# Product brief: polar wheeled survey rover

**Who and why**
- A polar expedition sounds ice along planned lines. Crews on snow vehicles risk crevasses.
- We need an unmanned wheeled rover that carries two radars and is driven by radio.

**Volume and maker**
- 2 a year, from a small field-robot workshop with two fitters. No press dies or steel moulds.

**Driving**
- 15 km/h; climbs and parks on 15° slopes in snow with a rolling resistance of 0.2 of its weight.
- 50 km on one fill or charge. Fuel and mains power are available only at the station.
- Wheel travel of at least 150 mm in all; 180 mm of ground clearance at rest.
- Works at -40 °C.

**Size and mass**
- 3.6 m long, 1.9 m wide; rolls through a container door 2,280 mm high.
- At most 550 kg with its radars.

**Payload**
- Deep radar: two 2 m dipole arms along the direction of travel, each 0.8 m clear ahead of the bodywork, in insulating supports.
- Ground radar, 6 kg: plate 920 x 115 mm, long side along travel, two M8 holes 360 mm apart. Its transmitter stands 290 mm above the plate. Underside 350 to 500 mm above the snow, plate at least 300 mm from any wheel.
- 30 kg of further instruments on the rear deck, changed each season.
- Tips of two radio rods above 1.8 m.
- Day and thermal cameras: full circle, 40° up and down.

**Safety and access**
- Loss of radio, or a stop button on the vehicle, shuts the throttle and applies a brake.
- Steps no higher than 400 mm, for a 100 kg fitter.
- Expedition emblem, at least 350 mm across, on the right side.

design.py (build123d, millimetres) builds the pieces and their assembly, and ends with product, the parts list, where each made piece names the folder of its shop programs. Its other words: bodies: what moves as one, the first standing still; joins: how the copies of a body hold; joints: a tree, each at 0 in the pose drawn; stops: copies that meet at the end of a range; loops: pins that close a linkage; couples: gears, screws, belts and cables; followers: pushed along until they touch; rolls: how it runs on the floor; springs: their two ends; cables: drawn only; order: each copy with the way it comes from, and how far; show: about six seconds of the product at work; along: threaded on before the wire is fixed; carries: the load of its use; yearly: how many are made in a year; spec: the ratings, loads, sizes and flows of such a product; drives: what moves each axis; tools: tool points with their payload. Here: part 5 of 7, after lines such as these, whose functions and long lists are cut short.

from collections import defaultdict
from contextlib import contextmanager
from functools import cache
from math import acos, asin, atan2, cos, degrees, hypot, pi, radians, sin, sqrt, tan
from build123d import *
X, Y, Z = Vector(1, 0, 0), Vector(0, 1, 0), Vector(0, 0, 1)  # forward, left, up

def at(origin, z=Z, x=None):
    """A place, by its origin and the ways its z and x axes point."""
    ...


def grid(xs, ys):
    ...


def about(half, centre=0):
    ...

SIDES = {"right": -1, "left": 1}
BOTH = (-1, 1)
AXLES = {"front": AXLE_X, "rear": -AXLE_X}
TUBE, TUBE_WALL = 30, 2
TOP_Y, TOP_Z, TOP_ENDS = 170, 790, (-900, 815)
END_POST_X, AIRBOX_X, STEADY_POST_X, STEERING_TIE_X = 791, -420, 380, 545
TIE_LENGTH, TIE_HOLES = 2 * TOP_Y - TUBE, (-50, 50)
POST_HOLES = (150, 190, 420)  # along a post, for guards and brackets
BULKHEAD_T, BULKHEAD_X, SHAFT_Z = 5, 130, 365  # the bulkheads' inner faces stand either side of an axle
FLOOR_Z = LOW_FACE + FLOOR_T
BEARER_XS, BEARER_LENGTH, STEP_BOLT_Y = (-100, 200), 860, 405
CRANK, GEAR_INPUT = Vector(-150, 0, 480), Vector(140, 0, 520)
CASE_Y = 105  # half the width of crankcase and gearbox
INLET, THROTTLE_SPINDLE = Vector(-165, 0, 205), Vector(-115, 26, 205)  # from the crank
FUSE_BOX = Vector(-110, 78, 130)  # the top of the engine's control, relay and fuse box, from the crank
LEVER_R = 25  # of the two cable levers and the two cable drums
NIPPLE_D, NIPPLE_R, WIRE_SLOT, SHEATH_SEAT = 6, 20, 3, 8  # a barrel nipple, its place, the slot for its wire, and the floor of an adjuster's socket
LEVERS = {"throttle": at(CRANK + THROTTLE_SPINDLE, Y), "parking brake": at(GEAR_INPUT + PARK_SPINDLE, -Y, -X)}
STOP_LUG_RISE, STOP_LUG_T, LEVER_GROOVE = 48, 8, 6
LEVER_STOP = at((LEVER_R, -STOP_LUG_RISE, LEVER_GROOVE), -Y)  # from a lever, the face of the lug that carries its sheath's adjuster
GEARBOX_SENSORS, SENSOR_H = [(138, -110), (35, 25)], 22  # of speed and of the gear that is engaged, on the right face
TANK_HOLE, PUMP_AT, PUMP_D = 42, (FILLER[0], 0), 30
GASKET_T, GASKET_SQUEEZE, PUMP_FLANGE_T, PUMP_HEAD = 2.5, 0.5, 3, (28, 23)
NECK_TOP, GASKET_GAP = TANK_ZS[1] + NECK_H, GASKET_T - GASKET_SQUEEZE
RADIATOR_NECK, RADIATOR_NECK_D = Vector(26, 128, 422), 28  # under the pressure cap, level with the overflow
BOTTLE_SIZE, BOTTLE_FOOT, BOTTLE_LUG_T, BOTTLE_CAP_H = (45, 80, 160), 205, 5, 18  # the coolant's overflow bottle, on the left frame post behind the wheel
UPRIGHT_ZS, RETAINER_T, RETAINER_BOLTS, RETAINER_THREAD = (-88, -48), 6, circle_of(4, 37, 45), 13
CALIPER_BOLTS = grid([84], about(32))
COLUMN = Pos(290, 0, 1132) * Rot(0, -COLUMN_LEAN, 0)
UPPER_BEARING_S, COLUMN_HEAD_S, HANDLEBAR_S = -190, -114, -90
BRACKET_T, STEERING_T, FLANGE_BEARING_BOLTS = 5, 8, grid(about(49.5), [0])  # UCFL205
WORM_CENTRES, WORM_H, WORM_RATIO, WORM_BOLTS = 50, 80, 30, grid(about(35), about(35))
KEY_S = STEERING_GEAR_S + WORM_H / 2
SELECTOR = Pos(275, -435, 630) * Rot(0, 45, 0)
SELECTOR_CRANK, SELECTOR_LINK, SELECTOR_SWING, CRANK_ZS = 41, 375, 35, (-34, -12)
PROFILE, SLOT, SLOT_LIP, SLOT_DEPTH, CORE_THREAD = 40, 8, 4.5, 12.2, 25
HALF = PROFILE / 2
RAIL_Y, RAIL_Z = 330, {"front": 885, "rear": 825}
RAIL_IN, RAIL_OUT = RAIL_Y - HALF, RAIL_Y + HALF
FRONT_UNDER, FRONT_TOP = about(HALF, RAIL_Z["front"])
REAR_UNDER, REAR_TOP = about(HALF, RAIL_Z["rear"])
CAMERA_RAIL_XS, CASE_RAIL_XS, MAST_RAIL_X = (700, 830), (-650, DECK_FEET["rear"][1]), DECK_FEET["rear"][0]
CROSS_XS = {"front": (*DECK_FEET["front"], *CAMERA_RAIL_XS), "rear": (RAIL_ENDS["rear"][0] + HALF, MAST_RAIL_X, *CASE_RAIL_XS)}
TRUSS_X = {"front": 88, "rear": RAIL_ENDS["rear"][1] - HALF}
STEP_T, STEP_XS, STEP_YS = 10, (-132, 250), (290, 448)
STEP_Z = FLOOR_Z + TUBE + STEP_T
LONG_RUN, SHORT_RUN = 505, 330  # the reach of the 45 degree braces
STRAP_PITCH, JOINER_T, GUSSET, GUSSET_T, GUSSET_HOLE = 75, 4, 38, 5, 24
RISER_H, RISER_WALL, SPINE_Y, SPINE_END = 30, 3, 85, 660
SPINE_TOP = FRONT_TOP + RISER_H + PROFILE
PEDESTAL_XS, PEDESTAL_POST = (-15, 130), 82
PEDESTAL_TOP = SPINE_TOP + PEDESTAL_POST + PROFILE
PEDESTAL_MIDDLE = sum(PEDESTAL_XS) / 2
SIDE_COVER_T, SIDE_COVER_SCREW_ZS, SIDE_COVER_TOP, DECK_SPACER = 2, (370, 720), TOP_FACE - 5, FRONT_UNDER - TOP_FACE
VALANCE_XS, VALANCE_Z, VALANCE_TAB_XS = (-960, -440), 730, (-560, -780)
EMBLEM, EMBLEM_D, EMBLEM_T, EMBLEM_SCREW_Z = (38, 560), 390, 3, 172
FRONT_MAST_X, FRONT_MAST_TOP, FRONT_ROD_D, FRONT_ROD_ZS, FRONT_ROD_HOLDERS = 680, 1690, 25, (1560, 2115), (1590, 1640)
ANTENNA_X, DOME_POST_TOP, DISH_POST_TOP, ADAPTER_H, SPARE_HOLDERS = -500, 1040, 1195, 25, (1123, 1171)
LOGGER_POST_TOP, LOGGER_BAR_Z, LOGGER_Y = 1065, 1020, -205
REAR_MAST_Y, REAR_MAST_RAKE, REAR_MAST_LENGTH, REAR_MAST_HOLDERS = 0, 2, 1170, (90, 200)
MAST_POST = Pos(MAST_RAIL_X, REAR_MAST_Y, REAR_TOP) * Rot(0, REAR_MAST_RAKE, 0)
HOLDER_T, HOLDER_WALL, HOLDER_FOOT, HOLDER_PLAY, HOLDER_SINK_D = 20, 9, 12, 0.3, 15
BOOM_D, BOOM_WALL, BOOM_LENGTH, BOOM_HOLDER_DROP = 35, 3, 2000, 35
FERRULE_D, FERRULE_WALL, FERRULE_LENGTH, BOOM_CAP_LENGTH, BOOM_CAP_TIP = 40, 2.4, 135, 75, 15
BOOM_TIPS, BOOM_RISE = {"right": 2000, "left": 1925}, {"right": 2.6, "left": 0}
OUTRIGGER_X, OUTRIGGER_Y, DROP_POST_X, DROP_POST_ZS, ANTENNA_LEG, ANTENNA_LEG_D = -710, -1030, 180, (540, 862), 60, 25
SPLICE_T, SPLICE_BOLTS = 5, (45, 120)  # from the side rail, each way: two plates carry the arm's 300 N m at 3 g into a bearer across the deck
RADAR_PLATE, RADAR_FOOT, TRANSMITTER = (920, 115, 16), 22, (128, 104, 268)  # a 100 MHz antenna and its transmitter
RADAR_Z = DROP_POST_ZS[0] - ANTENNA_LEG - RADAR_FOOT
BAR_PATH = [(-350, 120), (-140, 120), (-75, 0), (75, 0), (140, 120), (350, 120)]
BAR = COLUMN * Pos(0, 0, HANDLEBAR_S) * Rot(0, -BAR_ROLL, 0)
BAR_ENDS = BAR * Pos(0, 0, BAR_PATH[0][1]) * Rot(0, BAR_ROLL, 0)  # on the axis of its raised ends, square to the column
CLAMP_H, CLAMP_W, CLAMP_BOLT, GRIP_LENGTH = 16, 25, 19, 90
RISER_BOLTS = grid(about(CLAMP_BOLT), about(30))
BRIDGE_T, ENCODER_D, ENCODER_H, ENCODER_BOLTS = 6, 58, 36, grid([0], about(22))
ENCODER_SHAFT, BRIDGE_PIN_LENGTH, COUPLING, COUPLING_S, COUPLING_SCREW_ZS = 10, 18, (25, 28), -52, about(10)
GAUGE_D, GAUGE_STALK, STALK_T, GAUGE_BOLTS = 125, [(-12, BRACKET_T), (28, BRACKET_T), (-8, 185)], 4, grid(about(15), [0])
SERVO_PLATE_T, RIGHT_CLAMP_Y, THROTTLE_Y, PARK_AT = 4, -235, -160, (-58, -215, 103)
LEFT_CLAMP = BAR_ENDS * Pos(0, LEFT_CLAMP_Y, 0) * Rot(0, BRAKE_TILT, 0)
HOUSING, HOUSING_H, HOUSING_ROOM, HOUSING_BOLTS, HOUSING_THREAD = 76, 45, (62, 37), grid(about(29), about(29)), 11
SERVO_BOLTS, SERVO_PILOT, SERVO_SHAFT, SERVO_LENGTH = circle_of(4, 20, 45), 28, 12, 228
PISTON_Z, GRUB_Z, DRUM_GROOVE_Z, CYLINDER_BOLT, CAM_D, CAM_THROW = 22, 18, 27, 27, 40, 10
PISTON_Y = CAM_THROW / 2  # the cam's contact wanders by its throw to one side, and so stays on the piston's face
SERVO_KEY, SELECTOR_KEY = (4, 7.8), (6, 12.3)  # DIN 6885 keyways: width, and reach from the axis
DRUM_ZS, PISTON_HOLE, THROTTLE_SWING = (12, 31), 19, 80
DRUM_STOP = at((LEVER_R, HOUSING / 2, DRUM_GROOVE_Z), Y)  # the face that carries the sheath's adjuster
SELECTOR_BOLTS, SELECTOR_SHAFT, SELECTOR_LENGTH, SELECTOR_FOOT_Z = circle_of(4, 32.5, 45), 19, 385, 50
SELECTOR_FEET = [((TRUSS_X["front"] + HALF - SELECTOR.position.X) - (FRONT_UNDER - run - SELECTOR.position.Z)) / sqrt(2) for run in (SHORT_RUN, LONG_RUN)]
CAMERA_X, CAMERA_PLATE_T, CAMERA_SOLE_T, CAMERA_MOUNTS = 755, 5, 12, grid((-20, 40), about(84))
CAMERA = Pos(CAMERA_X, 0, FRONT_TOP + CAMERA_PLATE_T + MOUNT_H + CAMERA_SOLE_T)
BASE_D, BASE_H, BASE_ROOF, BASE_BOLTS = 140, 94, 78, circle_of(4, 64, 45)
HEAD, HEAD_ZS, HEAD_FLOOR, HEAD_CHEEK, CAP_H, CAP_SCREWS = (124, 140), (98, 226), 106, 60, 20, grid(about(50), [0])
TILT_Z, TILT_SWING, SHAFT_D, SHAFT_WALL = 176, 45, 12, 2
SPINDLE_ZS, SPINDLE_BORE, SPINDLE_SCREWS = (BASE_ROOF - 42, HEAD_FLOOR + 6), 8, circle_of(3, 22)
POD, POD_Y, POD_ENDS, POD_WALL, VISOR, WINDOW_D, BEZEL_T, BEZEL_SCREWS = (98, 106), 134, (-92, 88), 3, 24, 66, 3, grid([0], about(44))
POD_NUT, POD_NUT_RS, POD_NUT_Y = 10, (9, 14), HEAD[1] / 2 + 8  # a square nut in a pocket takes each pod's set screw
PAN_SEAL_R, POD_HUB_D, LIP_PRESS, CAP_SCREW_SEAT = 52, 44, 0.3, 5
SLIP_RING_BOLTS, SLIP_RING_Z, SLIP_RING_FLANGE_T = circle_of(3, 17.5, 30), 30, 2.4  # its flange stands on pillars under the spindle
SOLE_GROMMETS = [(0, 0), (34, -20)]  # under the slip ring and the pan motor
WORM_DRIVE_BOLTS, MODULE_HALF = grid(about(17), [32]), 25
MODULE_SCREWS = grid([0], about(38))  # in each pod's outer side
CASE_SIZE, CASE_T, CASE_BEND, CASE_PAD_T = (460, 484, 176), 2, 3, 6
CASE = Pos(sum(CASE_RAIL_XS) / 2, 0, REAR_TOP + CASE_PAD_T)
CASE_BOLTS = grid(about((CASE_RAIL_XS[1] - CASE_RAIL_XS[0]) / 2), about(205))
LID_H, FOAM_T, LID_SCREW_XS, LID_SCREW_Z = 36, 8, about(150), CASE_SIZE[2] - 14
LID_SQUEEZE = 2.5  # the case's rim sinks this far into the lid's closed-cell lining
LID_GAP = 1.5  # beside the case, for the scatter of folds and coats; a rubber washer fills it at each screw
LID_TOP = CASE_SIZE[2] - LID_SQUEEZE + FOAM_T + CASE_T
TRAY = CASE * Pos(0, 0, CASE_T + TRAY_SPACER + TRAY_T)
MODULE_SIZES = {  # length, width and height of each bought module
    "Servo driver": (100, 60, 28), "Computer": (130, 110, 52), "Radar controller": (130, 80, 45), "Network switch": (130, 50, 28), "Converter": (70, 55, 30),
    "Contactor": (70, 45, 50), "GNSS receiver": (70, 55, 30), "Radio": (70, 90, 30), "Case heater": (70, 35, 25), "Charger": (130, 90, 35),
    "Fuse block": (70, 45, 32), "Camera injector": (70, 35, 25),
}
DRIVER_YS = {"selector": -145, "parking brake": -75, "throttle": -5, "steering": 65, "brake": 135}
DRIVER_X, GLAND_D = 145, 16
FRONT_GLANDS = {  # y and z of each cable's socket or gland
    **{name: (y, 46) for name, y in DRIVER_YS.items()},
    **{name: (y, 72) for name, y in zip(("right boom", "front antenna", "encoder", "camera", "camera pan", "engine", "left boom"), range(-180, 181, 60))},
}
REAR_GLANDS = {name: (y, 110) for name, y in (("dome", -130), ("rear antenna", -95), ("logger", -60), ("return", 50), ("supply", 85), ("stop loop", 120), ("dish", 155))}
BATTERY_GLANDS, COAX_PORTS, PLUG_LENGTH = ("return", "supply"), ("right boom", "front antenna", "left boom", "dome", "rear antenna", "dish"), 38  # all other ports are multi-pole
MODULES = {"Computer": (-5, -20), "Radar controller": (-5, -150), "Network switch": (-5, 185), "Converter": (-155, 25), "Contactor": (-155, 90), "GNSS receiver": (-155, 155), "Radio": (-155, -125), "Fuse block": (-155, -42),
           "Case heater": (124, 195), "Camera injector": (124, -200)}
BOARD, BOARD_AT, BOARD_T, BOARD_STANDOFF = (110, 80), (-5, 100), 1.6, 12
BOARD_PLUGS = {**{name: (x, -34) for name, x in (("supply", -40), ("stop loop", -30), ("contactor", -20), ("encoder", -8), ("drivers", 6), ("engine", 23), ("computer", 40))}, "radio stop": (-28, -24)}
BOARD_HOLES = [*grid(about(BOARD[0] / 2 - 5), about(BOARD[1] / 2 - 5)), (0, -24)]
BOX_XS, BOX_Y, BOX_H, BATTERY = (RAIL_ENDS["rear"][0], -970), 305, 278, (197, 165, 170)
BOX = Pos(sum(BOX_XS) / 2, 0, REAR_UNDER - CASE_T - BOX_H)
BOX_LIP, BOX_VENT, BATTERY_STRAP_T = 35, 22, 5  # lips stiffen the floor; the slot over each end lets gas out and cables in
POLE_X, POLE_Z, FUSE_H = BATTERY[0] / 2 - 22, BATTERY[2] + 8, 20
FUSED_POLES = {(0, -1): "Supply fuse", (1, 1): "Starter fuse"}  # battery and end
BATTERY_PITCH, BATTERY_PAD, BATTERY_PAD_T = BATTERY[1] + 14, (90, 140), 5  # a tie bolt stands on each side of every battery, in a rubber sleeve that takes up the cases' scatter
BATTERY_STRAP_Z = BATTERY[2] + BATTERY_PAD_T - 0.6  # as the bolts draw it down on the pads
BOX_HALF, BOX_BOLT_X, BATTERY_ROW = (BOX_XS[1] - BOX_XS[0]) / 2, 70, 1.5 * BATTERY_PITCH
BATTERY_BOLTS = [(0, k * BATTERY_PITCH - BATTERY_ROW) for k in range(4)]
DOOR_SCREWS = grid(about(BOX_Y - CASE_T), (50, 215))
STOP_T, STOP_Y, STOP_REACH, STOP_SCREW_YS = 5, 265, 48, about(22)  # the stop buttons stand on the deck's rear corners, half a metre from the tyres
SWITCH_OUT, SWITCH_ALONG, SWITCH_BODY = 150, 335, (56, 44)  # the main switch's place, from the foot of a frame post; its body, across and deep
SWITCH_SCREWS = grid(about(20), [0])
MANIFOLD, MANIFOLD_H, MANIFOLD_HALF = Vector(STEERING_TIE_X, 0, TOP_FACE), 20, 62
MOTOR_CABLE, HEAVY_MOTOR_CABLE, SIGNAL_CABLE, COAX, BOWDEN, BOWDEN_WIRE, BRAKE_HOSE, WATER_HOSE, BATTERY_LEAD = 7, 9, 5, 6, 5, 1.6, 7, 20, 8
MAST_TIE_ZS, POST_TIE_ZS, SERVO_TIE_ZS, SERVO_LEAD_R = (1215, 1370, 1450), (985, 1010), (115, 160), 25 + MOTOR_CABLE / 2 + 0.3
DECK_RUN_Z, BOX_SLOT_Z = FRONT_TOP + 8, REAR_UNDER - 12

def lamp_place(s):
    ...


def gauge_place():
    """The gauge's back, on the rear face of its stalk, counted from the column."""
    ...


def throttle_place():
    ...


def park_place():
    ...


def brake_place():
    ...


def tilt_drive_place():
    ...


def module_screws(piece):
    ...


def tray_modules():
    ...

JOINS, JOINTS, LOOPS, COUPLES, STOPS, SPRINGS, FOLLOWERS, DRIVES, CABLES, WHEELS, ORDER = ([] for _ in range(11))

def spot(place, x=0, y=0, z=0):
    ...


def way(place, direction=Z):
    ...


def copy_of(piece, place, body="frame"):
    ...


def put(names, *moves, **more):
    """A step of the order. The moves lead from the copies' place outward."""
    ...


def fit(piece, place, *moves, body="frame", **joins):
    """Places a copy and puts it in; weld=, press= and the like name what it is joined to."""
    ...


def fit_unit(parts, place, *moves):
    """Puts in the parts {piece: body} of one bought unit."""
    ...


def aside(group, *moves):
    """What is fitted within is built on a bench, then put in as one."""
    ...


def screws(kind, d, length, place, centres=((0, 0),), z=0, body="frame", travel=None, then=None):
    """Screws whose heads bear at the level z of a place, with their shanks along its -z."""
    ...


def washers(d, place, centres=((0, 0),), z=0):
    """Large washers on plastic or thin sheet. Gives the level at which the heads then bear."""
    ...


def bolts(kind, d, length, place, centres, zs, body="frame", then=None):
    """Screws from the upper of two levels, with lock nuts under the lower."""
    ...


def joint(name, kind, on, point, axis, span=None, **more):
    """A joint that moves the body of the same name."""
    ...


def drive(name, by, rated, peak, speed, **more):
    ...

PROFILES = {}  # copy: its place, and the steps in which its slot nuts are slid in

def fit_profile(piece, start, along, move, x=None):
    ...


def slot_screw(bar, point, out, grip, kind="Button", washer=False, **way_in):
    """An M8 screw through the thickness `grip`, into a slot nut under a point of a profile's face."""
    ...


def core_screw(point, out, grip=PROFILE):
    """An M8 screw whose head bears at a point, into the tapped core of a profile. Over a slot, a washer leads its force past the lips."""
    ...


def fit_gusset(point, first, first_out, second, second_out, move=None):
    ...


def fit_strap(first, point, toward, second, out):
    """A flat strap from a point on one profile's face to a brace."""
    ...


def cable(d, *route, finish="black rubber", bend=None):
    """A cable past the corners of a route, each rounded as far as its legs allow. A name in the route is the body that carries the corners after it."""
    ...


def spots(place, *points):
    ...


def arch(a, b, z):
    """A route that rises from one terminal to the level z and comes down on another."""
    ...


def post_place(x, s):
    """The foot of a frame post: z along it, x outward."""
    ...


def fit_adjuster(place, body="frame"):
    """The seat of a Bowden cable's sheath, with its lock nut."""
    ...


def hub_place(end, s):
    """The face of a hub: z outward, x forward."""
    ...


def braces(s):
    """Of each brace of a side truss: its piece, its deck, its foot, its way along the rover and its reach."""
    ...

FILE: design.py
def fit_truss(bars, s):
    out, y = Y * s, s * RAIL_Y
    with aside(f"truss {s}", out * 200):
        fit("Step plate", Pos(0, y, STEP_Z - STEP_T / 2) * Rot(90 - 90 * s, 0, 0))
        for end, x in TRUSS_X.items():
            bars[end, "post", s] = fit_profile(f"{end.title()} truss post", (x, y, STEP_Z), Z, Z * 40)
            core_screw((x, y, STEP_Z - STEP_T), -Z, STEP_T)
        for piece, end, foot, along, _ in braces(s):
            bars[end, piece, s] = fit_profile(piece, foot, along + Z, out * 60, Z - along)
            fit_strap(bars[end, "post", s], foot - (along + Z + out) * HALF + Z * STRAP_PITCH, along, bars[end, piece, s], -out)
        seats = [(bars[end, "post", s], Vector(x, s * RAIL_IN, z)) for end, x in TRUSS_X.items() for z in SIDE_COVER_SCREW_ZS]
        for _, seat in seats:
            fit("Deck spacer", at(seat, -out), out * -20)
        fit("Side cover", at(out * (RAIL_IN - DECK_SPACER - SIDE_COVER_T / 2), -Y), out * -20)
        for post, seat in seats:
            slot_screw(post, seat, -out, DECK_SPACER + SIDE_COVER_T, "Cap", washer=True)
    bolts("Button", 8, 55, Pos(0, s * STEP_BOLT_Y, 0), grid(BEARER_XS, [0]), (FLOOR_Z, STEP_Z))


def tie_truss(bars, deck, s):
    out = Y * s
    core_screw((TRUSS_X[deck], s * RAIL_Y, RAIL_Z[deck] + HALF), Z)
    for piece, end, foot, along, run in braces(s):
        if end == deck:
            fit_strap(bars[end, s], foot + (along + Z) * (run + HALF) - along * STRAP_PITCH - out * HALF, -Z, bars[end, piece, s], -out)


def fit_valance(rail, out):
    tabs = [Vector(x, 0, RAIL_Z["rear"]) + out * RAIL_IN for x in VALANCE_TAB_XS]
    for tab in tabs:
        fit("Deck spacer", at(tab, -out), Z * 60)
    fit("Rear valance", at(out * (RAIL_IN - DECK_SPACER - SIDE_COVER_T / 2), -Y), Z * -60)
    for tab in tabs:
        slot_screw(rail, tab, -out, DECK_SPACER + SIDE_COVER_T, "Cap", washer=True)


def fit_pedestal(bars):
    high = SPINE_TOP + PEDESTAL_POST
    posts = {(x, s): fit_profile("Pedestal post", (x, s * SPINE_Y, SPINE_TOP), Z, Z * 40) for x in PEDESTAL_XS for s in BOTH}
    for s in BOTH:
        for x, inward in zip(PEDESTAL_XS, (X, -X)):
            fit_gusset(Vector(x, s * SPINE_Y, SPINE_TOP) + inward * HALF, bars["spine", s], Z, posts[x, s], inward, Y * s * 60)
        rail = bars["pedestal", s] = fit_profile("Pedestal rail", (PEDESTAL_XS[0] - HALF, s * SPINE_Y, high + HALF), X, Z * 40)
        for x, inward in zip(PEDESTAL_XS, (X, -X)):
            fit_gusset(Vector(x, s * SPINE_Y, high) + inward * HALF, rail, -Z, posts[x, s], inward, Y * s * 60)
    tie = fit_profile("Pedestal tie", (PEDESTAL_XS[1], HALF - SPINE_Y, high + HALF), Y, Z * 60)
    for s in BOTH:
        fit_gusset((PEDESTAL_XS[1], s * (SPINE_Y - HALF), high), tie, -Z, posts[PEDESTAL_XS[1], s], Y * -s, X * 60)


def fit_pole_holders(piece, d, bar, out, heights):
    """Holders on the face of a post, at heights from its foot. Gives their places."""
    post = PROFILES[bar][0]
    places = [at(spot(post, z=z) + out * (HALF + HOLDER_FOOT + d / 2), way(post), out) for z in heights]
    for place, z in zip(places, heights):
        fit(piece, place, out * 20)
        slot_screw(bar, spot(post, z=z) + out * HALF, out, GUSSET_T, travel=d + PROFILE)  # in through the empty ring
    return places


def pinch(holders, d):
    for place in holders:
        screws("Set", 6, 10, place * at((0, d / 2 + 10, 0), Y))


def fit_masts(bars):
    mast = fit_profile("Front mast", (FRONT_MAST_X, -RAIL_Y, FRONT_TOP), Z, Z * 40)
    fit_gusset((FRONT_MAST_X - HALF, -RAIL_Y, FRONT_TOP), bars["front", -1], Z, mast, -X)
    fit_gusset((FRONT_MAST_X + HALF, -RAIL_Y, FRONT_TOP), bars["front", -1], Z, mast, X)
    holders = fit_pole_holders("Rod holder", FRONT_ROD_D, mast, -X, [z - FRONT_TOP for z in FRONT_ROD_HOLDERS])
    fit("Front antenna", holders[0] * Pos(0, 0, FRONT_ROD_ZS[0] - FRONT_ROD_HOLDERS[0]), Z * 160)
    pinch(holders, FRONT_ROD_D)
    for kind, s, top in (("Dome", -1, DOME_POST_TOP), ("Dish", 1, DISH_POST_TOP)):
        post = fit_profile(f"{kind} post", (ANTENNA_X, s * RAIL_Y, REAR_TOP), Z, Z * 40)
        core_screw((ANTENNA_X, s * RAIL_Y, REAR_UNDER), -Z)
        fit("Antenna adapter", Pos(ANTENNA_X, s * RAIL_Y, top), Z * 30)
        fit(f"{kind} antenna", Pos(ANTENNA_X, s * RAIL_Y, top + ADAPTER_H), Z * 30)
    fit_pole_holders("Rod holder", FRONT_ROD_D, post, X, [z - REAR_TOP for z in SPARE_HOLDERS])
    cross, inner = bars[MAST_RAIL_X], REAR_MAST_Y - HALF
    outer_post = fit_profile("Logger post", (MAST_RAIL_X, -RAIL_Y, REAR_TOP), way(MAST_POST), Z * 40)
    fit_gusset((MAST_RAIL_X + 0.5, -RAIL_IN, REAR_TOP), cross, Z, outer_post, Y)
    height = spot(MAST_POST, z=LOGGER_BAR_Z - REAR_TOP)
    fit("Logger bar", at((height.X, -RAIL_IN, height.Z), Y), Z * 80)
    mast_post = fit_profile("Logger post", MAST_POST.position, way(MAST_POST), Y * 40)
    fit_gusset((MAST_RAIL_X + 0.5, inner, REAR_TOP), cross, Z, mast_post, -Y)
    core_screw((height.X, -RAIL_OUT, height.Z), -Y)
    core_screw((height.X, inner + PROFILE, height.Z), Y)
    fit_unit({"Logger cradle": "frame", "Radar logger": "frame"}, Pos(height.X + HALF, LOGGER_Y, height.Z), Z * 200)
    screws("Button", 8, 50, at((height.X - HALF, LOGGER_Y, height.Z), -X), grid(about(30), [0]))
    holders = fit_pole_holders("Mast holder", BOOM_D, mast_post, Y, REAR_MAST_HOLDERS)
    fit("Rear antenna", holders[0] * Pos(0, 0, -30), way(MAST_POST) * 200)
    pinch(holders, BOOM_D)


def fit_outrigger_arm(bars):
    z = RAIL_Z["rear"]
    bars["outrigger"] = fit_profile("Outrigger arm", (OUTRIGGER_X, -RAIL_OUT, z), -Y, Y * -40)
    fit("Outrigger bearer", at((OUTRIGGER_X, -RAIL_IN, z), Y), Z * 60)
    core_screw((OUTRIGGER_X, RAIL_OUT, z), Y)
    splice = Pos(OUTRIGGER_X, -RAIL_Y, z)
    for out in (Z, -Z):
        fit("Splice plate", splice * at(out * HALF, out), Y * -300)
        slot_screw(bars["rear", -1], splice.position + out * HALF, out, SPLICE_T)
    bolts("Button", 8, 65, splice, [(0, s * y) for s in BOTH for y in SPLICE_BOLTS], about(HALF + SPLICE_T))


def fit_outrigger(bars):
    z, arm = RAIL_Z["rear"], bars["outrigger"]
    root, splay = Vector(OUTRIGGER_X + HALF + SHORT_RUN, -RAIL_OUT, z), -X - Y
    stay = fit_profile("Short brace", root, splay, Z * 60, Y - X)
    fit_strap(bars["rear", -1], root - splay * HALF + Z * HALF, splay, stay, Z)
    fit_strap(arm, root + splay * (SHORT_RUN + HALF) + Z * HALF, -splay, stay, Z)
    bar = fit_profile("Outrigger bar", (OUTRIGGER_X - DROP_POST_X + HALF, OUTRIGGER_Y, z), X, Y * -40)
    core_screw((OUTRIGGER_X, OUTRIGGER_Y - HALF, z), -Y)
    for k in BOTH:
        x = OUTRIGGER_X + k * DROP_POST_X
        fit_gusset((OUTRIGGER_X + k * HALF, OUTRIGGER_Y + HALF, z), bar, Y, arm, X * k)
        fit("Drop post", Pos(x, OUTRIGGER_Y, DROP_POST_ZS[0]), X * k * 40)
        core_screw((x + k * HALF, OUTRIGGER_Y, z), X * k)
        fit("Antenna leg", Pos(x, OUTRIGGER_Y, RADAR_Z + RADAR_FOOT), Z * -40)
    radar = Pos(OUTRIGGER_X, OUTRIGGER_Y, RADAR_Z)
    under = radar * at((0, 0, -RADAR_PLATE[2]), -Z)
    fit("Radar antenna", radar, Z * -40)
    screws("Cap", 8, 120, under, grid(about(DROP_POST_X), [0]))
    put([copy_of("Radar transmitter", radar), *[copy_of("Radar battery", radar * Rot(0, 0, turn)) for turn in (0, 180)]], Y * -150)
    screws("Button", 6, 25, under, grid(about(45), [0]))


def boom_place(side, s):
    """A boom's tip, with z along it, and the points of the side truss to which its two holders are screwed."""
    slope = tan(radians(BOOM_RISE[side]))
    front = Vector(CAMERA_RAIL_XS[1] - PROFILE, s * RAIL_OUT, RAIL_Z["front"]) if slope else Vector(TRUSS_X["front"] + LONG_RUN, s * RAIL_OUT, FRONT_UNDER - HALF)
    rear = front + (X + Z * slope) * (TRUSS_X["front"] - front.X)
    along = (front - rear).normalized()
    centre = front + Y * s * (BOOM_D / 2 + HOLDER_WALL) + along.cross(Y) * BOOM_HOLDER_DROP
    return at(centre + along * (BOOM_TIPS[side] - front.X), along), centre - front, (rear, front)


def fit_booms(bars):
    for side, s in SIDES.items():
        tip, offset_to_axis, points = boom_place(side, s)
        holders = [at(point + offset_to_axis, way(tip) * s, Y * s) for point in points]
        for place, point, bar in zip(holders, points, (bars["front", "post", s], bars["front", s] if BOOM_RISE[side] else bars["front", "Long brace", s])):
            fit("Boom holder", place, Y * s * 30)
            slot_screw(bar, point, Y * s, GUSSET_T)
        with aside(f"{side} boom", way(tip) * 1100):
            boom = fit("Boom", tip)
            fit("Boom ferrule", tip * Pos(0, 0, -BOOM_CAP_LENGTH), way(tip) * 220, glue=boom)
            fit("Boom cap", tip, way(tip) * 80, glue=boom)
        pinch(holders, BOOM_D)


def fit_emblem(bars):
    fit("Emblem disc", at((EMBLEM[0], -RAIL_OUT, EMBLEM[1]), -Y), Y * -140)
    for end, x in TRUSS_X.items():
        for z in about(EMBLEM_SCREW_Z, EMBLEM[1]):
            slot_screw(bars[end, "post", -1], (x, -RAIL_OUT, z), -Y, EMBLEM_T)


def fit_bar_clamp(place):
    """Two halves round the handlebar, at a place whose y runs along the bar."""
    for k in BOTH:
        fit("Bar clamp half", place * at((0, 0, 0), Y * -k), way(place) * k * 40, body="steering")


def fit_servo(name, place, follower, swing):
    """A gear motor on its housing, with a drum or cam on its shaft, screwed to a plate on the handlebar."""
    up, below, pulls = way(place), place * Rot(180, 0, 0), name in LEVERS
    kind = "Clutch servo" if pulls else "Servo"
    with aside(f"{name} servo", up * 30):
        housing = fit("Drum housing" if pulls else "Servo housing", place, body="steering")
        motor = fit_unit({f"{kind} motor": "steering", f"{kind} shaft": name}, place * Pos(0, 0, HOUSING_H), up * 50)
        screws("Button", 5, 16, below, SERVO_BOLTS, -HOUSING_ROOM[1], "steering", travel=60)
        turning = fit(follower, place, up * -40, body=name)
        screws("Set", 5, 8, place * at((SERVO_KEY[1] - 0.3 + 8, 0, GRUB_Z), X), body=name, travel=40)
        fit("Blanking plug", place * at((HOUSING / 2, PISTON_Y, PISTON_Z), X), way(place, X) * 20, body="steering", press=housing)
        if pulls:
            fit_adjuster(place * DRUM_STOP, "steering")
            fit("Cable nipple", place * Pos(0, -NIPPLE_R, DRUM_GROOVE_Z), up * -40, body=name)
    screws("Button", 5, 12, below, HOUSING_BOLTS, SERVO_PLATE_T, "steering")
    joint(name, "hinge", "steering", spot(place, z=HOUSING_H + 10), -up if pulls else up, [0, swing])
    drive(name, motor, 12, 24, 420)
    return turning


def fit_handlebar(bars):
    up, body = way(COLUMN), "steering"
    risers = [COLUMN * Pos(0, y, HANDLEBAR_S) for y in about(RISER_BOLTS[1][1])]
    for place in risers:
        fit("Bar clamp half", place * at((0, 0, 0), Y), up * 40, body=body)
    bar = fit("Handlebar", BAR * at((0, 0, 0), X), up * 60, body=body)
    for place in risers:
        fit("Bar clamp half", place * at((0, 0, 0), -Y), up * 40, body=body)
    top = COLUMN * Pos(0, 0, HANDLEBAR_S + CLAMP_H)
    with aside("encoder bridge", up * 40):
        fit("Bridge pin", top, up * 20, body=body, press=fit("Encoder bridge", top, body=body))
    screws("Cap", 6, 45, top, RISER_BOLTS, BRIDGE_T, body)  # tightened when the pin runs true
    coupling = COLUMN * Pos(0, 0, COUPLING_S)
    fit("Encoder coupling", coupling, up * 30, body=body)
    for s in BOTH:
        fit("Grip", BAR_ENDS * at((0, s * BAR_PATH[-1][0], 0), Y * s), Y * s * 110, body=body, glue=bar)
    right, left = BAR_ENDS * Pos(0, RIGHT_CLAMP_Y, 0), LEFT_CLAMP
    grip = (-CLAMP_H, CLAMP_H + SERVO_PLATE_T)
    fit_bar_clamp(right)
    with aside("right servos", up * 60):
        fit("Right servo plate", BAR_ENDS, body=body)
        fit_servo("parking brake", BAR_ENDS * park_place(), "Cable drum", THROTTLE_SWING)
        fit_servo("throttle", BAR_ENDS * throttle_place(), "Cable drum", THROTTLE_SWING)
    bolts("Cap", 6, 45, right, grid(about(CLAMP_BOLT), [0]), grip, body)
    COUPLES.append({"follows": "throttle valve", "drive": "throttle", "ratio": 1, "cable": True})
    COUPLES.append({"follows": "parking lever", "drive": "parking brake", "ratio": 1, "cable": True})
    fit_bar_clamp(left)
    flange = left * brake_place() * at((-HOUSING / 2, PISTON_Y, PISTON_Z), -X, -Y)
    with aside("left servo", way(left) * 60):
        fit("Left servo plate", left, body=body)
        cam = fit_servo("brake", left * brake_place(), "Brake cam", 180)
    bolts("Cap", 6, 45, left, grid(about(CLAMP_BOLT), [0]), grip, body)
    _, piston = fit_unit({"Master cylinder": body, "Master piston": "brake piston"}, flange, way(flange) * 40)
    screws("Cap", 6, 20, flange, grid(about(CYLINDER_BOLT), [0]), 8, body)
    joint("brake piston", "slide", body, spot(flange, z=20), way(flange), [0, 2 * CAM_THROW])
    FOLLOWERS.append({"joint": "brake piston", "between": [piston, cam], "toward": -1})
    with aside("encoder arm", up * 40):
        fit("Encoder arm", Pos(0, 0, PEDESTAL_TOP))
        fit_unit({"Steering encoder": "frame", "Steering encoder shaft": body}, COLUMN, up * -30)
        fit("Gauge stalk", COLUMN, up * 30)
        screws("Cap", 4, 16, COLUMN, ENCODER_BOLTS, BRACKET_T + STALK_T)
    for x, y in grid(PEDESTAL_XS, about(SPINE_Y)):
        core_screw((x, y, PEDESTAL_TOP + BRACKET_T), Z, PROFILE + BRACKET_T)
    for s in BOTH:
        slot_screw(bars["pedestal", s], (PEDESTAL_MIDDLE, s * SPINE_Y, PEDESTAL_TOP + BRACKET_T), Z, BRACKET_T)
    for z, flat in zip(COUPLING_SCREW_ZS, (0, 0.5)):
        screws("Set", 4, 8, coupling * at((ENCODER_SHAFT / 2 - flat + 8, 0, z), X), body=body)
    gauge = COLUMN * gauge_place()
    fit("Gauge", gauge, way(gauge, X) * 150)
    screws("Button", 5, 12, gauge * Rot(180, 0, 0), GAUGE_BOLTS, STALK_T)


def fit_selector(bars):
    # Crank and link run open, like the wheels and the handlebar: a stop button is pressed before anyone works near them.
    up, below = way(SELECTOR), SELECTOR * Rot(180, 0, 0)
    pins = [SELECTOR * Pos(SELECTOR_CRANK, y, CRANK_ZS[0]) * Rot(180, 0, 0) for y in (0, SELECTOR_LINK)]
    with aside("selector", Y * -100):
        fit("Selector bracket", SELECTOR)
        motor = fit_unit({"Selector motor": "frame", "Selector shaft": "selector"}, SELECTOR, up * 50)
        screws("Button", 6, 16, below, SELECTOR_BOLTS, BRACKET_T)
        fit("Selector crank", SELECTOR, up * -30, body="selector")
        screws("Set", 8, 12, SELECTOR * at((-SELECTOR_SHAFT / 2 - 12, 0, sum(CRANK_ZS) / 2), -X), body="selector")
    for x, piece in zip(SELECTOR_FEET, ("Short brace", "Long brace")):
        slot_screw(bars["front", piece, -1], spot(SELECTOR, x, -RAIL_OUT - SELECTOR.position.Y, SELECTOR_FOOT_Z), -Y, BRACKET_T)
    fit("Selector link", SELECTOR * Pos(SELECTOR_CRANK, 0, CRANK_ZS[0] - BRACKET_T - 0.3), Y * -450, body="selector link")
    for pin, body in zip(reversed(pins), ("selector arm", "selector")):
        fit("Link screw", pin, up * -20, Y * -450, body=body)
    joint("selector", "hinge", "frame", spot(SELECTOR, z=10), up, list(about(SELECTOR_SWING)))
    joint("selector link", "hinge", "selector", spot(pins[0], z=3), up)
    joint("selector arm", "hinge", "frame", spot(SELECTOR, 0, SELECTOR_LINK, -60), up)
    LOOPS.append({"between": ["selector link", "selector arm"], "at": list(spot(pins[1], z=3)), "axis": list(up)})
    drive("selector", motor, 30, 60, 210)


def fit_worm_drive(name, on, place, wall, *moves):
    motor = fit_unit({"Worm drive": on, "Worm drive output": name}, place, *moves)
    screws("Button", 4, 5 * round((wall + 9) / 5), place * Rot(180, 0, 0), [(x, -y) for x, y in WORM_DRIVE_BOLTS], wall, on)
    return motor


def fit_camera(bars):
    # The cap and both bezels are bedded in silicone sealant, which is not drawn
    pan, tilt = "camera pan", "camera tilt"
    pan_drive, tilt_drive = CAMERA * at((0, 0, BASE_ROOF), -Z), CAMERA * tilt_drive_place()
    grub = at((-SHAFT_D / 2 - 5, 0, 35), -X)
    plate = Pos(CAMERA_X, 0, FRONT_TOP)
    with aside("camera mount", Z * 60):
        fit("Camera plate", plate)
        for x, y in CAMERA_MOUNTS:
            fit("Rubber mount", plate * Pos(x, y, CAMERA_PLATE_T), Z * 20)
        screws("Button", 8, 14, plate * Rot(180, 0, 0), CAMERA_MOUNTS)
    for x, y in grid(CAMERA_RAIL_XS, about(40)):
        slot_screw(bars[x], (x, y, FRONT_TOP), Z, CAMERA_PLATE_T)
    with aside("camera", Z * 60):
        base = fit("Camera base", CAMERA)
        pan_motor = fit_worm_drive(pan, "frame", pan_drive, BASE_H - BASE_ROOF, Z * -90)
        fit("Pan seal", CAMERA * at((0, 0, HEAD_ZS[0]), -Z), Z * 20, glue=base)
        with aside("pan head", Z * 70):  # a sleeve presses the bearing on by its inner ring, while the spindle's flange stands on an anvil inside the empty head
            head = fit("Camera head", CAMERA, body=pan)
            spindle = fit("Pan spindle", CAMERA, Z * 200, body=pan)
            screws("Tapping", 3.5, 13, CAMERA, SPINDLE_SCREWS, SPINDLE_ZS[1], pan)
            outer, inner = fit_unit({"Pan bearing outer ring": "frame", "Pan bearing inner ring": pan}, CAMERA * Pos(0, 0, BASE_H - 12), Z * -70)
        JOINS.extend([[spindle, inner, "press"], [outer, base, "glue"]])
        screws("Set", 4, 5, pan_drive * grub, body=pan)
        tilt_motor = fit_worm_drive(tilt, pan, tilt_drive, HEAD[1] / 2 - HEAD_CHEEK, Z * 100)
        rings = []
        for s in BOTH:
            outer, inner = fit_unit({"Tilt bearing outer ring": pan, "Tilt bearing inner ring": tilt}, CAMERA * at((0, s * (HEAD[1] / 2 - 5), TILT_Z), Y * s), Y * s * 20)
            JOINS.append([outer, head, "glue"])
            rings.append(inner)
        fit("Tilt shaft", CAMERA * at((0, 0, TILT_Z), Y), Y * -180, body=tilt, glue=rings)
        screws("Set", 4, 5, tilt_drive * grub, body=tilt)
        fit("Camera cap", CAMERA * Pos(0, 0, HEAD_ZS[1]), Z * 30, body=pan)
        screws("Tapping", 3.5, 13, CAMERA, CAP_SCREWS, HEAD_ZS[1] + CAP_SCREW_SEAT, pan, travel=35)
        for (side, s), module, window in zip(SIDES.items(), ("Daylight camera", "Thermal camera"), ("Pod window", "Thermal window")):
            pod = CAMERA * at((0, s * POD_Y, TILT_Z), X)
            mouth = pod * Pos(0, 0, POD_ENDS[1] - BEZEL_T)
            with aside(f"{side} pod", Y * s * 40):
                shell = fit(f"{side.title()} camera pod", pod, body=tilt)
                fit("Square nut", CAMERA * Pos(0, s * POD_NUT_Y, TILT_Z), Y * s * -20, body=tilt)
                fit("Tilt seal", CAMERA * at((0, s * HEAD[1] / 2, TILT_Z), Y * s), Y * s * -20, body=tilt, press=shell)
                fit(module, pod, X * 160, body=tilt)
                screws("Button", 4, 30, pod * at((s * POD[0] / 2, 0, 0), X * s, Y), MODULE_SCREWS, body=tilt)
                with aside(f"{side} bezel", X * 40):
                    fit(window, mouth, X * -20, body=tilt, glue=fit("Pod bezel", mouth, body=tilt))
                screws("Tapping", 3.5, 13, mouth, BEZEL_SCREWS, BEZEL_T, tilt, travel=40)
            screws("Set", 6, 12, CAMERA * Pos(0, s * POD_NUT_Y, TILT_Z + SHAFT_D / 2 + 12), body=tilt, travel=80)
        with aside("camera sole", Z * -60):
            sole, flange = fit("Camera sole", CAMERA), CAMERA * Pos(0, 0, SLIP_RING_Z)
            for centre in SOLE_GROMMETS:
                fit("Camera grommet", CAMERA * Pos(*centre), Z * -30, press=sole)
            put([copy_of("Slip ring pillar", CAMERA * Pos(*centre)) for centre in SLIP_RING_BOLTS], Z * 20)
            _, rotor = fit_unit({"Slip ring": "frame", "Slip ring rotor": pan}, flange, Z * 40)
            screws("Button", 5, 10, flange, SLIP_RING_BOLTS, SLIP_RING_FLANGE_T)
        JOINS.append([rotor, spindle, "glue"])  # with silicone, which takes up their offset
        screws("Cap", 5, 20, CAMERA * Rot(180, 0, 0), BASE_BOLTS, CAMERA_SOLE_T)
    screws("Button", 8, 20, CAMERA, CAMERA_MOUNTS)
    joint(pan, "hinge", "frame", spot(CAMERA, z=BASE_H - 6), Z, [-180, 180])
    joint(tilt, "hinge", pan, spot(CAMERA, z=TILT_Z), -Y, list(about(TILT_SWING)))
    drive(pan, pan_motor, 4, 5, 40)
    drive(tilt, tilt_motor, 4, 5, 20)


def gland_place(name):
    s, (y, z) = (1, FRONT_GLANDS[name]) if name in FRONT_GLANDS else (-1, REAR_GLANDS[name])
    return CASE * at((s * CASE_SIZE[0] / 2, y, z), X * s)


def fit_case(bars):
    long, wide, high = CASE_SIZE
    for x, y in CASE_BOLTS:
        fit("Case pad", CASE * Pos(x, y, -CASE_PAD_T), Z * 30)
    with aside("case", Z * 450):
        case = fit("Case", CASE)
        for x, y in grid(about(long / 2 - CASE_T - 3), about(wide / 2 - CASE_T - 3)):
            bead = copy_of("Corner seal", CASE * Pos(x, y, 0))
            put([bead], in_place="poured")
            JOINS.append([bead, case, "glue"])
        for s in BOTH:
            for x in LID_SCREW_XS:
                fit("Clinch nut", CASE * at((x, s * (wide / 2 - CASE_T), LID_SCREW_Z), Y * -s), Y * -s * 10, press=case)
            fit("Wall lining", CASE * at((0, s * (wide / 2 - CASE_T), high / 2 - 8), Y * -s), Y * -s * 20, glue=case)
        for name in (*FRONT_GLANDS, *REAR_GLANDS):
            place = gland_place(name)
            fit("Gland" if name in BATTERY_GLANDS else "Coaxial socket" if name in COAX_PORTS else "Panel socket", place, way(place) * 20)
            fit("Gland nut", place * at((0, 0, -CASE_T), -Z), way(place) * -20)
    for x, y in CASE_BOLTS:
        fit("Tray spacer", CASE * Pos(x, y, CASE_T), Z * 200)
    with aside("tray", Z * 200):
        fit("Electronics tray", TRAY)
        for piece, (x, y) in tray_modules():
            fit(piece, TRAY * Pos(x, y, 0), Z * 70)
            screws("Cap", 4, 8, TRAY * Pos(x, y, 2), module_screws(piece))
        board = TRAY * Pos(*BOARD_AT, BOARD_STANDOFF)
        put([copy_of("Board standoff", board * Pos(x, y, -BOARD_STANDOFF)) for x, y in BOARD_HOLES], Z * 70)
        fit("Controller board", board, Z * 70)
        screws("Cap", 3, 8, board, BOARD_HOLES, BOARD_T)
    for x, y in grid(CASE_RAIL_XS, about(CASE_BOLTS[1][1])):
        slot_screw(bars[x], (x, y, REAR_TOP), Z, TRAY.position.Z - REAR_TOP)
    for name in (*FRONT_GLANDS, *REAR_GLANDS):
        if name not in BATTERY_GLANDS:
            fit("Coaxial plug" if name in COAX_PORTS else "Cable plug", gland_place(name), way(gland_place(name)) * 20)
    with aside("lid", Z * 300):
        lid = fit("Case lid", CASE * at((0, 0, LID_TOP), -Z))
        fit("Lid lining", CASE * Pos(0, 0, high - LID_SQUEEZE), Z * -50, glue=lid)
        for x, s in grid(LID_SCREW_XS, BOTH):
            fit("Lid washer", CASE * at((x, s * wide / 2, LID_SCREW_Z), Y * s), Y * s * -10, glue=lid)
    for s in BOTH:
        screws("Button", 5, 10, CASE * at((0, s * (wide / 2 + CASE_T + LID_GAP), LID_SCREW_Z), Y * s), grid(LID_SCREW_XS, [0]))


def fit_battery_box(bars):
    floor = BOX * Pos(0, 0, CASE_T)
    with aside("battery box", X * -300):
        box = fit("Battery box", BOX)
        for s in BOTH:
            fit("Battery side lining", BOX * at((0, s * (BOX_Y - CASE_T), BATTERY[2] / 2 + 7), Y * -s), Y * -s * 20, glue=box)
        for k in (-1, 0, 1):
            fit("Battery", floor * Pos(0, k * BATTERY_PITCH, 0), Z * 300)
        for centre in BATTERY_BOLTS:
            fit("Tie bolt sleeve", floor * Pos(*centre), Z * 300)
        for (k, s), piece in FUSED_POLES.items():
            fit(piece, floor * Pos(s * POLE_X, k * BATTERY_PITCH, POLE_Z), Z * 120)
        with aside("battery strap", Z * 150):
            strap = fit("Battery strap", floor * Pos(0, 0, BATTERY_STRAP_Z))
            for k in (-1, 0, 1):
                fit("Battery pad", floor * at((0, k * BATTERY_PITCH, BATTERY_STRAP_Z), -Z), Z * -20, glue=strap)
        under = BOX * Rot(180, 0, 0)
        bolts("Cap", 8, 200, under, BATTERY_BOLTS, (-CASE_T - BATTERY_STRAP_Z - BATTERY_STRAP_T, washers(8, under, BATTERY_BOLTS)))
        charger = floor * Pos(0, 0, BATTERY_STRAP_Z + BATTERY_STRAP_T) * Rot(0, 0, 90)
        fit("Charger", charger, Z * 120)
        screws("Cap", 4, 6, charger, module_screws("Charger"), 2)
        for k, piece in zip(BOTH, ("Battery box back", "Battery box front")):
            with aside(piece.lower(), X * k * 60):
                end = fit(piece, BOX * at((k * BOX_HALF, 0, 0), Z, X * k))
                for y, z in DOOR_SCREWS:
                    inward = Y * (-y / abs(y))
                    fit("Clinch nut", BOX * at(Vector(k * (BOX_HALF - 16), y, z) + inward * CASE_T, inward), inward * 10, press=end)
                fit("Battery lining", BOX * at((k * (BOX_HALF - CASE_T), 0, (BATTERY[2] + BOX_LIP) / 2), X * -k), X * -k * 40, glue=end)
                if k > 0:
                    fit("Edge guard", BOX * Pos(BOX_HALF - CASE_T / 2, 95, BOX_H - BOX_VENT), Z * 20, glue=end)
        for s in BOTH:
            screws("Button", 5, 8, BOX * at((0, s * BOX_Y, 0), Y * s, X * -s), grid(about(BOX_HALF - 16), (50, 215)))
        fit("Battery box lid", BOX * Pos(0, 0, BOX_H), Z * 30)
    for s in BOTH:
        for x in about(BOX_BOLT_X, BOX.position.X):
            slot_screw(bars["rear", s], (x, s * RAIL_Y, REAR_UNDER), -Z, 2 * CASE_T, washer=True)


def stop_place(s):
    return Pos(CROSS_XS["rear"][0] - STOP_REACH, s * STOP_Y, REAR_TOP + STOP_T)


def fit_stop_buttons(bars):
    x = CROSS_XS["rear"][0]
    for s in BOTH:
        with aside(f"stop button {s}", Z * 80):
            fit("Stop bracket", Pos(x, s * STOP_Y, REAR_TOP))
            fit("Stop button", stop_place(s), Z * 50)
            fit("Stop button nut", stop_place(s) * at((0, 0, -STOP_T), -Z), Z * -50)
        for y in STOP_SCREW_YS:
            slot_screw(bars[x], (x, s * STOP_Y + y, REAR_TOP), Z, STOP_T)


def switch_place():
    return post_place(AIRBOX_X, -1) * at((TUBE / 2 + SWITCH_OUT, 0, SWITCH_ALONG), X)

def fit_main_switch():
    post, switch = post_place(AIRBOX_X, -1), switch_place()
    with aside("main switch", way(switch) * 300):
        fit("Switch bracket", post)
        fit("Main switch", switch, way(switch) * -30)
        screws("Button", 5, 12, switch, SWITCH_SCREWS, BRACKET_T)
        fit("Main switch key", switch, way(switch) * 30)
    bolts("Cap", 6, 45, at(post.position, way(post, X), way(post)), grid(POST_HOLES[:2], [0]), (-TUBE / 2, TUBE / 2 + BRACKET_T), then=[X * 50])


def bottle_place():
    return post_place(STEADY_POST_X, 1) * Pos(TUBE / 2, 0, 0)


def fit_coolant_bottle():
    bottle = bottle_place()
    flank, centres = at(bottle.position, way(bottle, X), way(bottle)), grid(POST_HOLES[:2], [0])
    fit("Coolant bottle", bottle, Y * 400)
    bolts("Button", 6, 45, flank, centres, (-TUBE, washers(6, flank, centres, BOTTLE_LUG_T)))


def fit_brake_manifold():
    fit("Brake manifold", Pos(MANIFOLD), Z * 80)
    bolts("Cap", 6, 60, Pos(MANIFOLD), grid([0], TIE_HOLES), (-TUBE, MANIFOLD_H))


def board_plug(name):
    return spot(TRAY, BOARD_AT[0] + BOARD_PLUGS[name][0], BOARD_AT[1] + BOARD_PLUGS[name][1], BOARD_STANDOFF + BOARD_T)


def socket_of(name, y=0):
    """A point on the socket of a module, or of a servo's driver."""
    piece, (u, v) = ("Servo driver", (DRIVER_X, DRIVER_YS[name])) if name in DRIVER_YS else (name, MODULES[name])
    return spot(TRAY, u + MODULE_SIZES[piece][0] / 2 - 11, v + y, MODULE_SIZES[piece][2] + 8)


def from_case(name, socket=None):
    """The start of a route: from a socket in the case, out through the port of that name."""
    gland = gland_place(name)
    inside, *outside = spots(gland, (0, 0, -45), (0, 0, PLUG_LENGTH), (0, 0, PLUG_LENGTH + 40))
    if socket is None:
        return socket_of(name) + Vector(7, 0, -4), *outside
    if name in REAR_GLANDS:
        return socket, (socket.X, socket.Y, inside.Z), *[inside] * (abs(socket.Y - inside.Y) > 0.1), *outside
    level = CASE.position.Z + 115
    return socket, (socket.X, socket.Y, level), (inside.X - 75, inside.Y, level), inside, *outside


def up_the_column(y):
    """A slack loop from between the spine rails to the back of the handlebar."""
    return (205, y, 935), (205, y, 1000), (215, y, 1030), "steering", spot(BAR, -58, 1.5 * y, 62)


def lay_hoses():
    port, head = MANIFOLD + Z * MANIFOLD_H / 2, CRANK + Vector(100, 0, 175)
    radiator = END_POST_X + TUBE / 2
    cable(WATER_HOSE, head + Y * -20, (320, -20, head.Z), (420, -55, 560), (670, -80, 560), (700, -80, 750), (radiator + 4, -80, 750))
    cable(WATER_HOSE, head + Y * 30, (320, 30, head.Z), (420, 55, 560), (600, 60, 560), (720, 60, 480), (radiator, 60, 480))
    neck = Vector(radiator, RADIATOR_NECK_D / 2, SHAFT_Z) + RADIATOR_NECK
    cap = bottle_place() * Pos(BOTTLE_SIZE[0] / 2, 0, BOTTLE_FOOT + BOTTLE_SIZE[2] + BOTTLE_CAP_H)
    cable(8, neck, neck + Y * 35, (neck.X, neck.Y + 35, 725), (neck.X, 110, 725), (740, 110, 752), (470, 110, 755), spot(cap, 30, -45, 85), spot(cap, z=60), cap.position)  # overflow
    pump = Vector(PUMP_AT[0] - PUMP_HEAD[0] / 2, 0, NECK_TOP + 16)
    cable(8, pump, (30, 0, pump.Z), (30, 0, 790), (-225, 0, 790), (-225, 0, CRANK.Z + INLET.Z + 22))
    outlet = LEFT_CLAMP * brake_place() * Pos(-HOUSING / 2 - 95, PISTON_Y, PISTON_Z)
    cable(BRAKE_HOSE, port + Vector(-12, 38, 0), (410, 38, port.Z), (350, 45, 885), (205, 45, 885), *up_the_column(45)[1:], spot(BAR, -45, 130, 110), spot(outlet, -50), outlet.position)
    for side, s in SIDES.items():
        hubs = {end: hub_place(end, s) * Pos(CALIPER_BOLTS[0][0], 0, UPRIGHT_ZS[1] + RETAINER_T - 24) for end in AXLES}
        cable(BRAKE_HOSE, port + Y * s * MANIFOLD_HALF, port + Y * s * 215, (port.X, s * 215, 755), (735, s * 215, 755), (735, s * 130, 400), (735, s * 200, 385),
              f"front {side} upright", spot(hubs["front"], z=-90), hubs["front"].position)
        cable(BRAKE_HOSE, port + Vector(-12, s * 55, 0), (500, s * 55, port.Z), (500, s * 215, port.Z + 5), (400, s * 195, TOP_Z), (-470, s * 195, TOP_Z), (-495, s * 255, 620), (-485, s * 130, 395), (-490, s * 200, 375),
              f"rear {side} upright", spot(hubs["rear"], z=-70), hubs["rear"].position)


def lay_bowden_cables():
    """Each sheath is seated in an adjuster at both ends; its wire runs on to the nipples in drum and lever."""
    def round_the_rim(place, side, z):
        r, flat = LEVER_R, LEVER_R * tan(radians(22.5))
        return spots(place, (0, side * NIPPLE_R, z), (0, side * r, z), (flat, side * r, z), (r, side * flat, z), (r, 0, z))

    for name, body, place, y, down in (
        ("throttle", "throttle valve", throttle_place(), -38, [spot(LEVERS["throttle"] * LEVER_STOP, z=72), (25, -38, 815), (35, -38, 885)]),
        ("parking brake", "parking lever", park_place(), -56, [spot(LEVERS["parking brake"] * LEVER_STOP, z=40), (30, -111, 700), (30, -111, 885)]),
    ):
        lever, drum = LEVERS[name], BAR_ENDS * place
        sheath = [spot(lever * LEVER_STOP, z=SHEATH_SEAT), *down, (205, y, 885), *up_the_column(y)[1:], *spots(drum * DRUM_STOP, (0, 0, 48), (0, 0, 18), (0, 0, SHEATH_SEAT))]
        cable(BOWDEN, *sheath)
        cable(BOWDEN_WIRE, body, *round_the_rim(lever, 1, LEVER_GROOVE), "frame", *sheath, name, *reversed(round_the_rim(drum, -1, DRUM_GROOVE_Z)), finish="stainless steel", bend=10 * BOWDEN)


def lay_engine_loom():
    def fuse(k, row=12):
        point = CRANK + FUSE_BOX + Vector(8 * k - 4, row, 0)
        return point, (point.X, point.Y, 764)

    for k, s in enumerate(BOTH):
        start = fuse(k)
        cable(SIGNAL_CABLE, *start, (start[0].X, s * 205, 764), (730, s * 205, 764), *spots(lamp_place(s), (0, 0, -55), (0, 0, -20)))
    fan = Vector(END_POST_X + TUBE / 2 - 65, 0, SHAFT_Z + 270)
    cable(SIGNAL_CABLE, *fuse(2), (fuse(2)[0].X, 196, 764), (690, 196, 764), (690, 0, 764), (690, 0, fan.Z), fan)
    pump = Vector(PUMP_AT[0], PUMP_HEAD[0] / 2, NECK_TOP + 19)
    cable(SIGNAL_CABLE, *fuse(3), (30, 90, 764), (30, 90, pump.Z), (pump.X, 90, pump.Z), pump)
    cable(8, *from_case("engine", board_plug("engine")), (-130, 110, 800), (fuse(4)[0].X, fuse(4)[0].Y, 730), fuse(4)[0])
    for k, (x, z) in enumerate(GEARBOX_SENSORS):
        sensor, gap, end = GEAR_INPUT + Vector(x, -CASE_Y - SENSOR_H, z), 6 * k, fuse(k, 0)[0]
        cable(4, sensor, sensor - Y * 25, (gap, sensor.Y - 25, sensor.Z), (gap, -120, 735), (gap, end.Y, 735), (end.X, end.Y, 735), end)


def lay_stop_loop():
    """From the board through both buttons and back, then through the relay of the radio's stop receiver."""
    right, left = (spot(stop_place(s), z=-40) for s in BOTH)
    run, beside = REAR_TOP + 6, STOP_Y - 60
    cable(SIGNAL_CABLE, *from_case("stop loop", board_plug("stop loop")), (-800, beside, run), (left.X - 25, beside, run), (left.X - 25, beside, left.Z - 40), left - Y * 4 - Z * 40, left - Y * 4)
    cable(SIGNAL_CABLE, *arch(left + Y * 4, right, left.Z - 55))
    cable(4, *arch(board_plug("radio stop"), socket_of("Radio", 36), CASE.position.Z + 150))


def lay_supply():
    def pole(k, s):
        return spot(BOX, s * POLE_X, k * BATTERY_PITCH, CASE_T + POLE_Z + FUSE_H * ((k, s) in FUSED_POLES))

    def charger(x):
        return spot(BOX, x, MODULE_SIZES["Charger"][0] / 2 - 11, CASE_T + BATTERY_STRAP_Z + BATTERY_STRAP_T + MODULE_SIZES["Charger"][2] + 8)

    def from_box(start, y):
        """Up from a terminal, and out through the slot over the box's front."""
        return start, (min(start.X, BOX_XS[1] - 55), start.Y, BOX_SLOT_Z), (BOX_XS[1] - 15, y, BOX_SLOT_Z), (BOX_XS[1] + 60, y, BOX_SLOT_Z)

    def to_switch(k):
        """The end of a route: under the airbox, and up into one of the main switch's four terminals."""
        foot, terminal = spots(switch_place() * Pos(12 * k - 18, -SWITCH_BODY[0] / 2, -SWITCH_BODY[1] / 2), (0, -36, 0), (0, 0, 0))
        return (foot.X + (40 if k == 3 else -45), -150, foot.Z), foot, terminal

    def fuse_box(s):
        return CRANK + FUSE_BOX + Vector(-26 + 6 * s, 10, 0)

    low, red = to_switch(0)[1].Z, "red rubber"
    cable(BATTERY_LEAD, *arch(pole(-1, 1), pole(0, 1), 755))
    cable(BATTERY_LEAD, pole(-1, -1), pole(-1, -1) + Z * 45, pole(0, -1) + Vector(20, 0, 25), pole(1, -1) + Z * 45, pole(1, -1))  # bonds the two negatives
    for k, s, x, finish in ((-1, -1, -14, "black rubber"), (0, -1, -24, red), (1, -1, -34, "black rubber"), (1, 1, 34, red)):
        cable(BATTERY_LEAD, *arch(pole(k, s) - Y * 4, charger(x), 782), finish=finish)
    enable = CRANK + FUSE_BOX + Vector(-32, -6, 0)
    cable(4, *from_box(charger(10), 62), (-860, 108, 742), (enable.X, 108, 742), enable + Z * 50, enable)
    cable(BATTERY_LEAD, *from_box(pole(1, -1) + Y * 4, 118), (-860, 118, 755), (fuse_box(-1).X, 118, 755), fuse_box(-1) + Z * 50, fuse_box(-1))
    cable(BATTERY_LEAD, *from_box(pole(1, 1) + Y * 4, 140), (-900, 70, low), (-700, 60, low), *to_switch(1), finish=red)
    cable(BATTERY_LEAD, fuse_box(1), fuse_box(1) + Z * 45, (-345, 60, 650), (-345, 40, low), *to_switch(3), finish=red)
    cable(BATTERY_LEAD, *from_box(pole(0, -1) + Y * 4, 46), (-900, 46, low), (-700, 40, low), *to_switch(0), finish=red)
    cable(BATTERY_LEAD, *from_case("supply", socket_of("Contactor")), (-755, 85, low + 12), (-690, 75, low), *to_switch(2), finish=red)
    cable(BATTERY_LEAD, *from_case("return", socket_of("Fuse block", 14)), (-755, 62, 815), (-755, 76, 745), (-850, 76, 745), *reversed(from_box(pole(-1, -1) + Y * 4, 76)))


def lay_case_wiring():
    level = CASE.position.Z + 125
    for k, name in enumerate(DRIVER_YS):
        cable(SIGNAL_CABLE, *arch(socket_of("Contactor", (-15, -9, 9, 15, 15)[k]) + X * (4 if k == 4 else -3), socket_of(name, -15), level), finish="red rubber")
    start = board_plug("drivers")
    for name in reversed(DRIVER_YS):  # CAN
        cable(3, *arch(start, socket_of(name, 16), level - 40))
        start = socket_of(name, 8)
    loads = [board_plug("supply"), *[socket_of(name, -16) for name in ("Radar controller", "Radio", "Computer", "GNSS receiver", "Network switch")]]
    for k, load in enumerate(loads):  # 12 V
        cable(4, *arch(socket_of("Converter", 6 * k - 18), load, level + 10), finish="red rubber")
    cable(4, *arch(socket_of("Contactor", 9) + X * 4, board_plug("contactor"), level - 20), finish="red rubber")
    cable(BATTERY_LEAD, *arch(socket_of("Contactor", -12) + X * 3, socket_of("Fuse block", 5), level - 15), finish="red rubber")  # from the contactor's live stud
    cable(BATTERY_LEAD, *arch(socket_of("Contactor", -3) + X * 3, socket_of("Fuse block", -4), level - 5))  # the drivers' return
    for x, y, end in ((-4, -11, socket_of("Converter", 18)), (4, -11, socket_of("Case heater")), (0, -15, socket_of("Camera injector", -10))):
        cable(SIGNAL_CABLE, *arch(socket_of("Fuse block", y) + X * x, end, level - 20), finish="red rubber")
    links = [(socket_of("Network switch", y), socket_of(name, 28)) for y, name in ((-8, "Computer"), (0, "Radar controller"), (8, "Radio"))]
    links += [(socket_of("Network switch", 16), socket_of("Camera injector", -5)), (socket_of("Computer", 20), socket_of("Camera injector"))]
    for a, b in (*links, (socket_of("Computer", 10), socket_of("GNSS receiver", 14)), (socket_of("Computer", 40), board_plug("computer"))):
        cable(4, *arch(a, b, level + 20), finish="blue plastic")


def tie_cable(piece, place, to, body="frame"):
    tie = copy_of(piece, place, body)
    put([tie], in_place="tied")
    JOINS.append([tie, to, "tie"])


def lay_servo_cables():
    def over_the_top(motor, side):
        """Along a servo, and in a loop into the gland on its end."""
        top = HOUSING_H + SERVO_LENGTH + 16
        return spots(motor, (0, side * 42, 85), *[(0, side * SERVO_LEAD_R, HOUSING_H + z) for z in (90, *SERVO_TIE_ZS, 172)], (0, side * 66, top + 52), (0, 0, top + 52), (0, 0, top))

    for name, case, y, motor, side, bar in (
        ("parking brake", "Clutch servo motor-1", -50, BAR_ENDS * park_place(), 1, spot(BAR_ENDS, -50, -120, 10)),
        ("throttle", "Clutch servo motor-2", -44, BAR_ENDS * throttle_place(), 1, spot(BAR_ENDS, -22, -105, 20)),
        ("brake", "Servo motor-1", 54, LEFT_CLAMP * brake_place(), -1, spot(BAR_ENDS, 10, 105, 25)),
    ):
        cable(MOTOR_CABLE, *from_case(name), (-70, y, 935), *up_the_column(y), bar, *over_the_top(motor, side))
        for z in SERVO_TIE_ZS:
            tie_cable("Servo tie", motor * Pos(0, 0, HOUSING_H + z) * Rot(0, 0, 90 - 90 * side), case, "steering")
    cable(HEAVY_MOTOR_CABLE, *from_case("selector"), (-70, -285, DECK_RUN_Z), (500, -285, DECK_RUN_Z), spot(SELECTOR, 0, 150, SELECTOR_LENGTH + 80), *spots(SELECTOR, (0, 0, SELECTOR_LENGTH + 80), (0, 0, SELECTOR_LENGTH + 16)))
    motor = spot(COLUMN, WORM_CENTRES, 235, KEY_S)
    cable(HEAVY_MOTOR_CABLE, *from_case("steering"), (-70, 280, DECK_RUN_Z), (motor.X + 75, 280, DECK_RUN_Z + 6), (motor.X, 280, motor.Z), motor)
    encoder = COLUMN * Pos(0, 0, -20)
    cable(SIGNAL_CABLE, *from_case("encoder", board_plug("encoder")), (-70, -12, 935), (185, 0, 935), spot(encoder, -120), spot(encoder, -ENCODER_D / 2))
    gauge = COLUMN * gauge_place()
    cable(SIGNAL_CABLE, *spots(encoder, (ENCODER_D / 2, 0, 0), (75, 0, 0)), *spots(gauge, (0, 34, -60), (0, 34, 0)))
